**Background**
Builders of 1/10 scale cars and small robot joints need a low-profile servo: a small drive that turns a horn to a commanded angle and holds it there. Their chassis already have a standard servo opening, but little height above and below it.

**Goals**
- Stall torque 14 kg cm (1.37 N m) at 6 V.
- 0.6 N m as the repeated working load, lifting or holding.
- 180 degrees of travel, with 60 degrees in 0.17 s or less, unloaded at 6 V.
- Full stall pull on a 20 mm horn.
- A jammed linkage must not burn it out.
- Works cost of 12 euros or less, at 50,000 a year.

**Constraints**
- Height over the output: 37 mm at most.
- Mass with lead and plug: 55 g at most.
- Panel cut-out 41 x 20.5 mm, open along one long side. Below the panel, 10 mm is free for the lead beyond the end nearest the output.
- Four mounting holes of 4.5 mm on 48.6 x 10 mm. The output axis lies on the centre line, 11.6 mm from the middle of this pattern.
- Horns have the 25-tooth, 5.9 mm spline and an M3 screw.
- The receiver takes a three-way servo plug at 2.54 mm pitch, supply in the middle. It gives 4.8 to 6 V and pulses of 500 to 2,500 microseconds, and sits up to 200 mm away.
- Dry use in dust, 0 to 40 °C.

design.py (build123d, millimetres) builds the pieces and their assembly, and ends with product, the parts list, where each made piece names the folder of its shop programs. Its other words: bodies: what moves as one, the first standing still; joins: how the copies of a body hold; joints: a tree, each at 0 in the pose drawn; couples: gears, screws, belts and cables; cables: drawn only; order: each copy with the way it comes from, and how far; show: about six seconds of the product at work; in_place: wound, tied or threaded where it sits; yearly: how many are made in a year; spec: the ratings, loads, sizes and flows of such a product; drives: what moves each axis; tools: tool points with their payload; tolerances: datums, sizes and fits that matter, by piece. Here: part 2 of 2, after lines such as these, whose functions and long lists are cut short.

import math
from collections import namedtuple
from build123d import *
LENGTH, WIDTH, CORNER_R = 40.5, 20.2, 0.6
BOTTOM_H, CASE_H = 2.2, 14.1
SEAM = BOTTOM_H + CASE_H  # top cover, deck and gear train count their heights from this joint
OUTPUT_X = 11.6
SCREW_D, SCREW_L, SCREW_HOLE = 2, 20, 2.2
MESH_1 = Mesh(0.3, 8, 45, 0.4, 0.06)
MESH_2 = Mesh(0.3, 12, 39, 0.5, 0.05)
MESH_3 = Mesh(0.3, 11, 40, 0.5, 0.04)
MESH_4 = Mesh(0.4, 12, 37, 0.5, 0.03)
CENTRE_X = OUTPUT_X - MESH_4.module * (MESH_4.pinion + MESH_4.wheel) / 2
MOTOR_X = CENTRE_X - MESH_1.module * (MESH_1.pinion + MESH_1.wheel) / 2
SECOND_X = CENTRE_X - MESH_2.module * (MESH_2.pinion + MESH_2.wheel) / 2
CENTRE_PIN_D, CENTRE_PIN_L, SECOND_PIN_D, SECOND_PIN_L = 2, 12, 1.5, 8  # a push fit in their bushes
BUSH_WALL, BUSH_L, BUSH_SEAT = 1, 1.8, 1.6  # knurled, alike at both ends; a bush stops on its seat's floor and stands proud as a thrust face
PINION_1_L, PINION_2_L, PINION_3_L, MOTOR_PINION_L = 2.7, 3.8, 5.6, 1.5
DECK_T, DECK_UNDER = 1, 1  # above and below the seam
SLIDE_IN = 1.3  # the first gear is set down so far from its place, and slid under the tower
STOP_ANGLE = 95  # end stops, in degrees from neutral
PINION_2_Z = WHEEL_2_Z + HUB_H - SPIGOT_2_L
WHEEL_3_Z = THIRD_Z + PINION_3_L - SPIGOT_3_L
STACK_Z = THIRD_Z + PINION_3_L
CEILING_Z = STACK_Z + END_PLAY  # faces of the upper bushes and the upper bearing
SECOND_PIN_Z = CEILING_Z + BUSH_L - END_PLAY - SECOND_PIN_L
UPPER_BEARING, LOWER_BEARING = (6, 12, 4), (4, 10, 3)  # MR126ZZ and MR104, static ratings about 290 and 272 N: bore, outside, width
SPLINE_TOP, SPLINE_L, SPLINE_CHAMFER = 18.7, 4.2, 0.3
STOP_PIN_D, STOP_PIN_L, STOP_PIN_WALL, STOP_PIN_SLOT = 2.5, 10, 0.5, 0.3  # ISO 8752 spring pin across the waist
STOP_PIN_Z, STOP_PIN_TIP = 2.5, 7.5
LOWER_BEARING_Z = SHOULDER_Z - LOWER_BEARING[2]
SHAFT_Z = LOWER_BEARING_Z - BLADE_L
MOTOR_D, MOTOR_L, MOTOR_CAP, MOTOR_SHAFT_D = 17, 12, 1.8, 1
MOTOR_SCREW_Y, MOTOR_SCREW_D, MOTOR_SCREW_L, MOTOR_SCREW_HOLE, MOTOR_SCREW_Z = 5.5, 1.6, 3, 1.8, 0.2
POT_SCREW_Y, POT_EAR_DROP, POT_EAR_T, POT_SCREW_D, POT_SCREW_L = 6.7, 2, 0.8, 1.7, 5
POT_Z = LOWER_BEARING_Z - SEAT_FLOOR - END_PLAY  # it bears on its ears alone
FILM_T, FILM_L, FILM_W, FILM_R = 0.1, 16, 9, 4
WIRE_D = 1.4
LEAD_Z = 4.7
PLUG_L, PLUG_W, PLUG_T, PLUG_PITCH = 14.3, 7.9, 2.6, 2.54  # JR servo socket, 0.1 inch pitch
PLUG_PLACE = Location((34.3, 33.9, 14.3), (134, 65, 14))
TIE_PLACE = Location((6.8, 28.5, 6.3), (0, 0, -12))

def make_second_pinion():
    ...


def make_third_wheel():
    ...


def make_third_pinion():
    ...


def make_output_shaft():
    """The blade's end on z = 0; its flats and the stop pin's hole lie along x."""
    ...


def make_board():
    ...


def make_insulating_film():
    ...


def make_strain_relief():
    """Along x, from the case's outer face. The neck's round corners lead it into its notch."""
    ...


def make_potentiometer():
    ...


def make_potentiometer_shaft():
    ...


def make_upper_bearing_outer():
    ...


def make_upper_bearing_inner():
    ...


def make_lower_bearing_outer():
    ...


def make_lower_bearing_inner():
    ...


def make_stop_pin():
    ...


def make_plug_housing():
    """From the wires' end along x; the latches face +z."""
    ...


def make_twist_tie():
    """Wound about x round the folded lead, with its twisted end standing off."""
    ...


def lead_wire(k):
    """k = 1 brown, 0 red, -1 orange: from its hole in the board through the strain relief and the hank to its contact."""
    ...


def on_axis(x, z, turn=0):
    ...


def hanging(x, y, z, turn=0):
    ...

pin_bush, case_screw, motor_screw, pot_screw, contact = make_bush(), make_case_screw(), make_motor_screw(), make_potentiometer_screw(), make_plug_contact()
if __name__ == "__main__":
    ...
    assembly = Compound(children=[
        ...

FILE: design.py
        on_axis(SECOND_X, PINION_2_Z) * make_second_pinion(),  # Second pinion-1
        on_axis(CENTRE_X, WHEEL_3_Z, 180 / MESH_3.wheel) * make_third_wheel(),  # Third wheel-1
        hanging(CENTRE_X, 0, SEAM + STACK_Z) * make_third_pinion(),  # Third pinion-1
        Location((OUTPUT_X + STOP_PIN_TIP - STOP_PIN_L, 0, SEAM + STOP_PIN_Z), (0, 90, 0)) * make_stop_pin(),  # Stop pin-1
        on_axis(OUTPUT_X, SHAFT_Z) * make_output_shaft(),  # Output shaft-1
        on_axis(OUTPUT_X, CEILING_Z) * make_upper_bearing_outer(),  # Upper bearing outer ring-1
        on_axis(OUTPUT_X, CEILING_Z) * make_upper_bearing_inner(),  # Upper bearing inner ring-1
        on_axis(OUTPUT_X, LOWER_BEARING_Z) * make_lower_bearing_outer(),  # Lower bearing outer ring-1
        on_axis(OUTPUT_X, LOWER_BEARING_Z) * make_lower_bearing_inner(),  # Lower bearing inner ring-1
        on_axis(OUTPUT_X, POT_Z) * make_potentiometer(),  # Potentiometer-1
        on_axis(OUTPUT_X, POT_Z) * make_potentiometer_shaft(),  # Potentiometer shaft-1
        *[hanging(OUTPUT_X, y, SEAM + POT_Z - POT_EAR_DROP - POT_EAR_T) * pot_screw for y in (-POT_SCREW_Y, POT_SCREW_Y)],  # Potentiometer screw
        Location((0, 0, BOTTOM_H)) * make_board(),  # Control board-1
        on_axis(MOTOR_X, -DECK_UNDER - MOTOR_L - FILM_T) * make_insulating_film(),  # Insulating film-1
        Location((LENGTH / 2, 0, LEAD_Z)) * make_strain_relief(),  # Strain relief-1
        PLUG_PLACE * make_plug_housing(),  # Plug housing-1
        *[PLUG_PLACE * Location((0, k * PLUG_PITCH, 0)) * contact for k in (-1, 0, 1)],  # Plug contact
        TIE_PLACE * make_twist_tie(),  # Twist tie-1
    ])

MOTOR = "brushed DC motor 17 x 12, 6 V, 14000 rpm, 3 A and 12 mN m at stall"
POTENTIOMETER = "servo potentiometer 5k linear, 220 degrees, slit acetal shaft, board legs"
PLUG = "JR servo plug, 3-way socket with crimp contacts, 2.54 pitch"
HOUSING = {"material": "PA6-GF30", "finish": "#3a393e plastic"}
STEEL_GEAR = {"material": "case-hardening steel 16MnCr5", "finish": "steel"}
BRASS = {"material": "brass C360", "finish": "brass"}
DOWEL = {"material": "hardened steel, 60 HRC", "finish": "ground steel"}
BEARING = {"material": "bearing steel", "finish": "ground steel"}


def hinge(name, body, x):
    return {"name": name, "type": "hinge", "on": "case", "moves": body, "at": [x, 0, SEAM], "axis": [0, 0, 1]}


def forming_screw(d, length, pitch):
    return {"bought": f"thread-forming screw for plastics {d} x {length}, pan head, cross recess", "material": "steel", "finish": "blackened steel",
            "threads": [{"male": True, "d": d, "pitch": -pitch, "from": [0, 0, 0], "to": [0, 0, -length]}]}


def put(*copies, way=(0, 0, 1), travel=20):
    return {"put": list(copies), "from": list(way), "travel": travel}


def seat_tolerance(x, z, **size):
    return {"at": [x, 0, z], "position": SEAT_ZONE, **size}


BELOW = (0, 0, -1)
SEAT_ZONE, BEARING_SEAT_BAND, PIN_SEAT_BAND = 0.11, [-0.05, 0.045], [-0.05, 0.015]  # the moulds' core pins are trimmed to these on the first shots
STOP_ARM = (LOWER_BEARING[1] / 2 + STOP_PIN_TIP) / 2  # the middle of the stop pin's line of contact

product = {
    "name": "Low-profile digital servo, 14 kg cm, 180 degrees",
    "yearly": 50000,
    "pieces": {
        "Middle case": {"folder": "middle_case", "material": "aluminium 6063-T6", "finish": "#d8303c anodised aluminium"},
        "Bottom cover": {"folder": "bottom_cover", **HOUSING},
        "Top cover": {"folder": "top_cover", **HOUSING},
        "Gear deck": {"folder": "gear_deck", **HOUSING},
        "Label": {"folder": "label", "material": "PET", "finish": "#f4603a plastic"},
        "Insulating film": {"folder": "insulating_film", "material": "PET", "finish": "white plastic"},
        "Strain relief": {"folder": "strain_relief", "material": "TPE", "finish": "black rubber"},
        "Pin bush": {"folder": "pin_bush", **BRASS},
        "Small pin bush": {"folder": "small_pin_bush", **BRASS},
        "Motor pinion": {"folder": "motor_pinion", **BRASS},
        "First wheel": {"folder": "first_wheel", **BRASS},
        "First pinion": {"folder": "first_pinion", **STEEL_GEAR},
        "Second wheel": {"folder": "second_wheel", **STEEL_GEAR},
        "Second pinion": {"folder": "second_pinion", **STEEL_GEAR},
        "Third wheel": {"folder": "third_wheel", **STEEL_GEAR},
        "Third pinion": {"folder": "third_pinion", **STEEL_GEAR},
        "Output shaft": {"folder": "output_shaft", **STEEL_GEAR, "finish": "nickel"},
        "Control board": {"folder": "control_board", "material": "FR4", "finish": "green plastic"},
        "Motor": {"bought": MOTOR, "material": "steel", "finish": "zinc steel", "grams": 7.5,
                  "threads": [{"male": False, "d": MOTOR_SCREW_D, "pitch": 0.35, "from": [0, y, 0], "to": [0, y, -2.5]} for y in (-MOTOR_SCREW_Y, MOTOR_SCREW_Y)]},
        "Motor rotor": {"bought": MOTOR, "material": "steel", "finish": "copper", "grams": 3.5},
        "Motor screw": {"bought": f"ISO7045 M{MOTOR_SCREW_D}x{MOTOR_SCREW_L}"},  # set with thread-locking adhesive
        "Potentiometer": {"bought": POTENTIOMETER, "material": "PBT", "finish": "black plastic", "grams": 0.8},
        "Potentiometer shaft": {"bought": POTENTIOMETER, "material": "acetal (POM)", "finish": "white plastic", "grams": 0.05},
        "Potentiometer screw": forming_screw(POT_SCREW_D, POT_SCREW_L, 0.5),
        "Case screw": forming_screw(SCREW_D, SCREW_L, 0.6),
        "Centre pin": {"bought": f"hardened dowel pin {CENTRE_PIN_D} x {CENTRE_PIN_L}, ISO 8734", **DOWEL},
        "Second pin": {"bought": f"hardened dowel pin {SECOND_PIN_D} x {SECOND_PIN_L}, ISO 8734", **DOWEL},
        "Stop pin": {"bought": f"slotted spring pin ISO 8752 {STOP_PIN_D} x {STOP_PIN_L}, heavy duty, 4.38 kN", "material": "spring steel", "finish": "oiled spring steel", "grams": 0.23},
        "Upper bearing outer ring": {"bought": "ball bearing MR126ZZ, 6 x 12 x 4", **BEARING, "grams": 1.2},
        "Upper bearing inner ring": {"bought": "ball bearing MR126ZZ, 6 x 12 x 4", **BEARING, "grams": 0.5},
        "Lower bearing outer ring": {"bought": "ball bearing MR104, 4 x 10 x 3", **BEARING, "grams": 0.7},
        "Lower bearing inner ring": {"bought": "ball bearing MR104, 4 x 10 x 3", **BEARING, "grams": 0.25},
        "Plug housing": {"bought": PLUG, "material": "PA6", "finish": "#3a393e plastic", "grams": 0.25},
        "Plug contact": {"bought": PLUG, "material": "phosphor bronze", "finish": "gold", "grams": 0.06},
        "Twist tie": {"bought": "twist tie, PVC-coated steel wire, 1.1 x 80", "material": "PVC-coated steel wire", "finish": "black plastic", "grams": 0.15},
    },
    "bodies": {
        "case": ["Middle case-1"],
        "output": ["Output shaft-1", "Stop pin-1", "Upper bearing inner ring-1", "Lower bearing inner ring-1", "Potentiometer shaft-1"],
        "third gear": ["Third wheel-1", "Third pinion-1"],
        "second gear": ["Second wheel-1", "Second pinion-1"],
        "first gear": ["First wheel-1", "First pinion-1"],
        "rotor": ["Motor rotor-1", "Motor pinion-1"],
    },
    "joins": [
        ["Motor pinion-1", "Motor rotor-1", "press"], ["First pinion-1", "First wheel-1", "press"], ["Second pinion-1", "Second wheel-1", "press"],
        ["Third pinion-1", "Third wheel-1", "press"], ["Stop pin-1", "Output shaft-1", "press"],
        ["Pin bush-1", "Gear deck-1", "press"], ["Pin bush-2", "Top cover-1", "press"], ["Small pin bush-1", "Top cover-1", "press"],
        # These three are push fits that hold only for assembly; in use they are trapped between deck and cover
        ["Upper bearing outer ring-1", "Top cover-1", "press"], ["Lower bearing outer ring-1", "Gear deck-1", "press"], ["Second pin-1", "Gear deck-1", "press"],
        ["Label-1", "Top cover-1", "glue"], ["Insulating film-1", "Motor-1", "glue"], ["Control board-1", "Motor-1", "solder"], ["Control board-1", "Potentiometer-1", "solder"],
    ],
    "joints": [
        {**hinge("output", "output", OUTPUT_X), "range": [-90, 90]},  # the controller's range; the stop pin meets its lugs 5 degrees further on
        hinge("third gear", "third gear", CENTRE_X), hinge("second gear", "second gear", SECOND_X), hinge("first gear", "first gear", CENTRE_X), hinge("rotor", "rotor", MOTOR_X),
    ],
    "couples": [
        {"follows": "third gear", "drive": "output", "ratio": -MESH_4.wheel / MESH_4.pinion, "between": ["Third pinion-1", "Output shaft-1"]},
        {"follows": "second gear", "drive": "third gear", "ratio": -MESH_3.wheel / MESH_3.pinion, "between": ["Second pinion-1", "Third wheel-1"]},
        {"follows": "first gear", "drive": "second gear", "ratio": -MESH_2.wheel / MESH_2.pinion, "between": ["First pinion-1", "Second wheel-1"]},
        {"follows": "rotor", "drive": "first gear", "ratio": -MESH_1.wheel / MESH_1.pinion, "between": ["Motor pinion-1", "First wheel-1"]},
    ],
    # Rated torque takes 1.1 A to lift and 0.7 A to hold. The can gives its 2.5 W or 1 W to the aluminium case through the paste: the winding reaches about 130 C or 60 C.
    "drives": [{"joint": "output", "by": ["Motor-1", "Motor rotor-1"], "rated": 0.6, "peak": 1.37, "speed": 400, "brake": False}],
    "tools": [{"on": "Output shaft-1", "at": [OUTPUT_X, 0, SEAM + SPLINE_TOP], "payload_kg": 1.4}],
    # Supply: 4.8 to 6 V, 3 A at stall, from the receiver through the plug and the red and brown wires (22 AWG) to the board.
    # Logic: 3.3 V, 10 mA, from the board's regulator.
    # Motor: H-bridge of four MOSFETs, 5 A or more each; its tabs are soldered straight into the board.
    # Protection: the controller reads a shunt in the bridge's return and a thermistor at the motor's tab. It limits the current to the marked torque,
    # cuts it to 0.7 A after 2 s of stall, and stops the motor while the thermistor is over 80 C.
    # Potentiometer: its three legs go to 3.3 V, the controller's ADC and ground. Neutral is stored in the controller at the final test.
    # Command: pulses of 500 to 2500 microseconds on the orange wire. There is no brake, and no stop input but the supply.
    "cables": [{"d": WIRE_D, "finish": colour, "through": lead_wire(k)} for k, colour in ((1, "#7a4446 plastic"), (0, "#f0302a plastic"), (-1, "#ff9a2a plastic"))],
    "order": [
        put("Middle case-1"),
        {"group": "first gear", "steps": [put("First wheel-1"), put("First pinion-1")]},
        {"group": "second gear", "steps": [put("Second wheel-1"), put("Second pinion-1")]},
        {"group": "third gear", "steps": [put("Third wheel-1"), put("Third pinion-1", way=BELOW)]},
        {"group": "output", "steps": [put("Output shaft-1"), put("Stop pin-1", way=(1, 0, 0))]},
        {"group": "motor", "steps": [put("Motor-1", "Motor rotor-1"), put("Motor pinion-1"), put("Insulating film-1", way=BELOW)]},
        {"group": "top cover", "steps": [put("Top cover-1"), put("Pin bush-2", "Small pin bush-1", way=BELOW),
                                         put("Upper bearing outer ring-1", "Upper bearing inner ring-1", way=BELOW)]},
        {"group": "gearbox", "steps": [
            put("Gear deck-1"), put("Pin bush-1", "Second pin-1"), put("Lower bearing outer ring-1", "Lower bearing inner ring-1"),
            {"put": ["@first gear"], "path": [[SLIDE_IN, 0, 0], [0, 0, 15]]}, put("Centre pin-1"),
            put("@motor", way=BELOW), put("Motor screw-1", "Motor screw-2"),  # the mesh is tried by hand before the screws are set
            put("@second gear"), put("@output"), put("@third gear"), put("@top cover"),
            # The potentiometer is set to the middle, and finds its place on the blade before its screws are tightened
            put("Potentiometer-1", "Potentiometer shaft-1", way=BELOW), put("Potentiometer screw-1", "Potentiometer screw-2", way=BELOW)]},
        put("@gearbox"),
        # The lead comes with its plug; it is threaded through the strain relief and soldered to the board on the bench, and the three go in together.
        # Motor tabs and potentiometer legs are then soldered from the open underside.
        put("Plug housing-1", "Plug contact-1", "Plug contact-2", "Plug contact-3"),
        put("Control board-1", "Strain relief-1", way=BELOW),
        put("Bottom cover-1", way=BELOW),
        put(*[f"Case screw-{n}" for n in (1, 2, 3, 4)], way=BELOW, travel=25),
        put("Label-1"),
        {"put": ["Twist tie-1"], "in_place": "wound"},
    ],
    "tolerances": {
        "Motor pinion": {"features": [{"at": [0, 0, MOTOR_PINION_L / 2], "size": "H6"}]},
        "Gear deck": {"features": [seat_tolerance(OUTPUT_X, LOWER_BEARING_Z + LOWER_BEARING[2] / 2, size=BEARING_SEAT_BAND), seat_tolerance(CENTRE_X, DECK_T - BUSH_SEAT / 2),
                                   seat_tolerance(SECOND_X, (SECOND_PIN_Z + PINION_2_Z) / 2, size=PIN_SEAT_BAND), seat_tolerance(MOTOR_X, -DECK_UNDER / 2)]},
        "Top cover": {"features": [seat_tolerance(OUTPUT_X, CEILING_Z + UPPER_BEARING[2] / 2, size=BEARING_SEAT_BAND),
                                   *(seat_tolerance(x, CEILING_Z + BUSH_L / 2) for x in (CENTRE_X, SECOND_X))]},
    },
    "show": [{"move": {"output": 90}, "seconds": 1.2}, {"move": {"output": -90}, "seconds": 2}, {"move": {"output": 45}, "seconds": 1.4}, {"move": {"output": 0}, "seconds": 1}],
    "spec": {
        "grams": 52,
        "volts": 6,
        "mates": [["Output shaft-1", "M3"]],
        "loads": [{"joint": "output", "newton_metres": 1.37},
                  # Stalled against an end stop
                  {"on": "Gear deck-1", "newtons": round(1370 / STOP_ARM), "way": [-1, 0, 0],
                   "at": [OUTPUT_X + STOP_ARM * math.cos(math.radians(STOP_ANGLE)) - STOP_PIN_D / 2, STOP_ARM, SEAM + STOP_PIN_Z]}],
    },
}
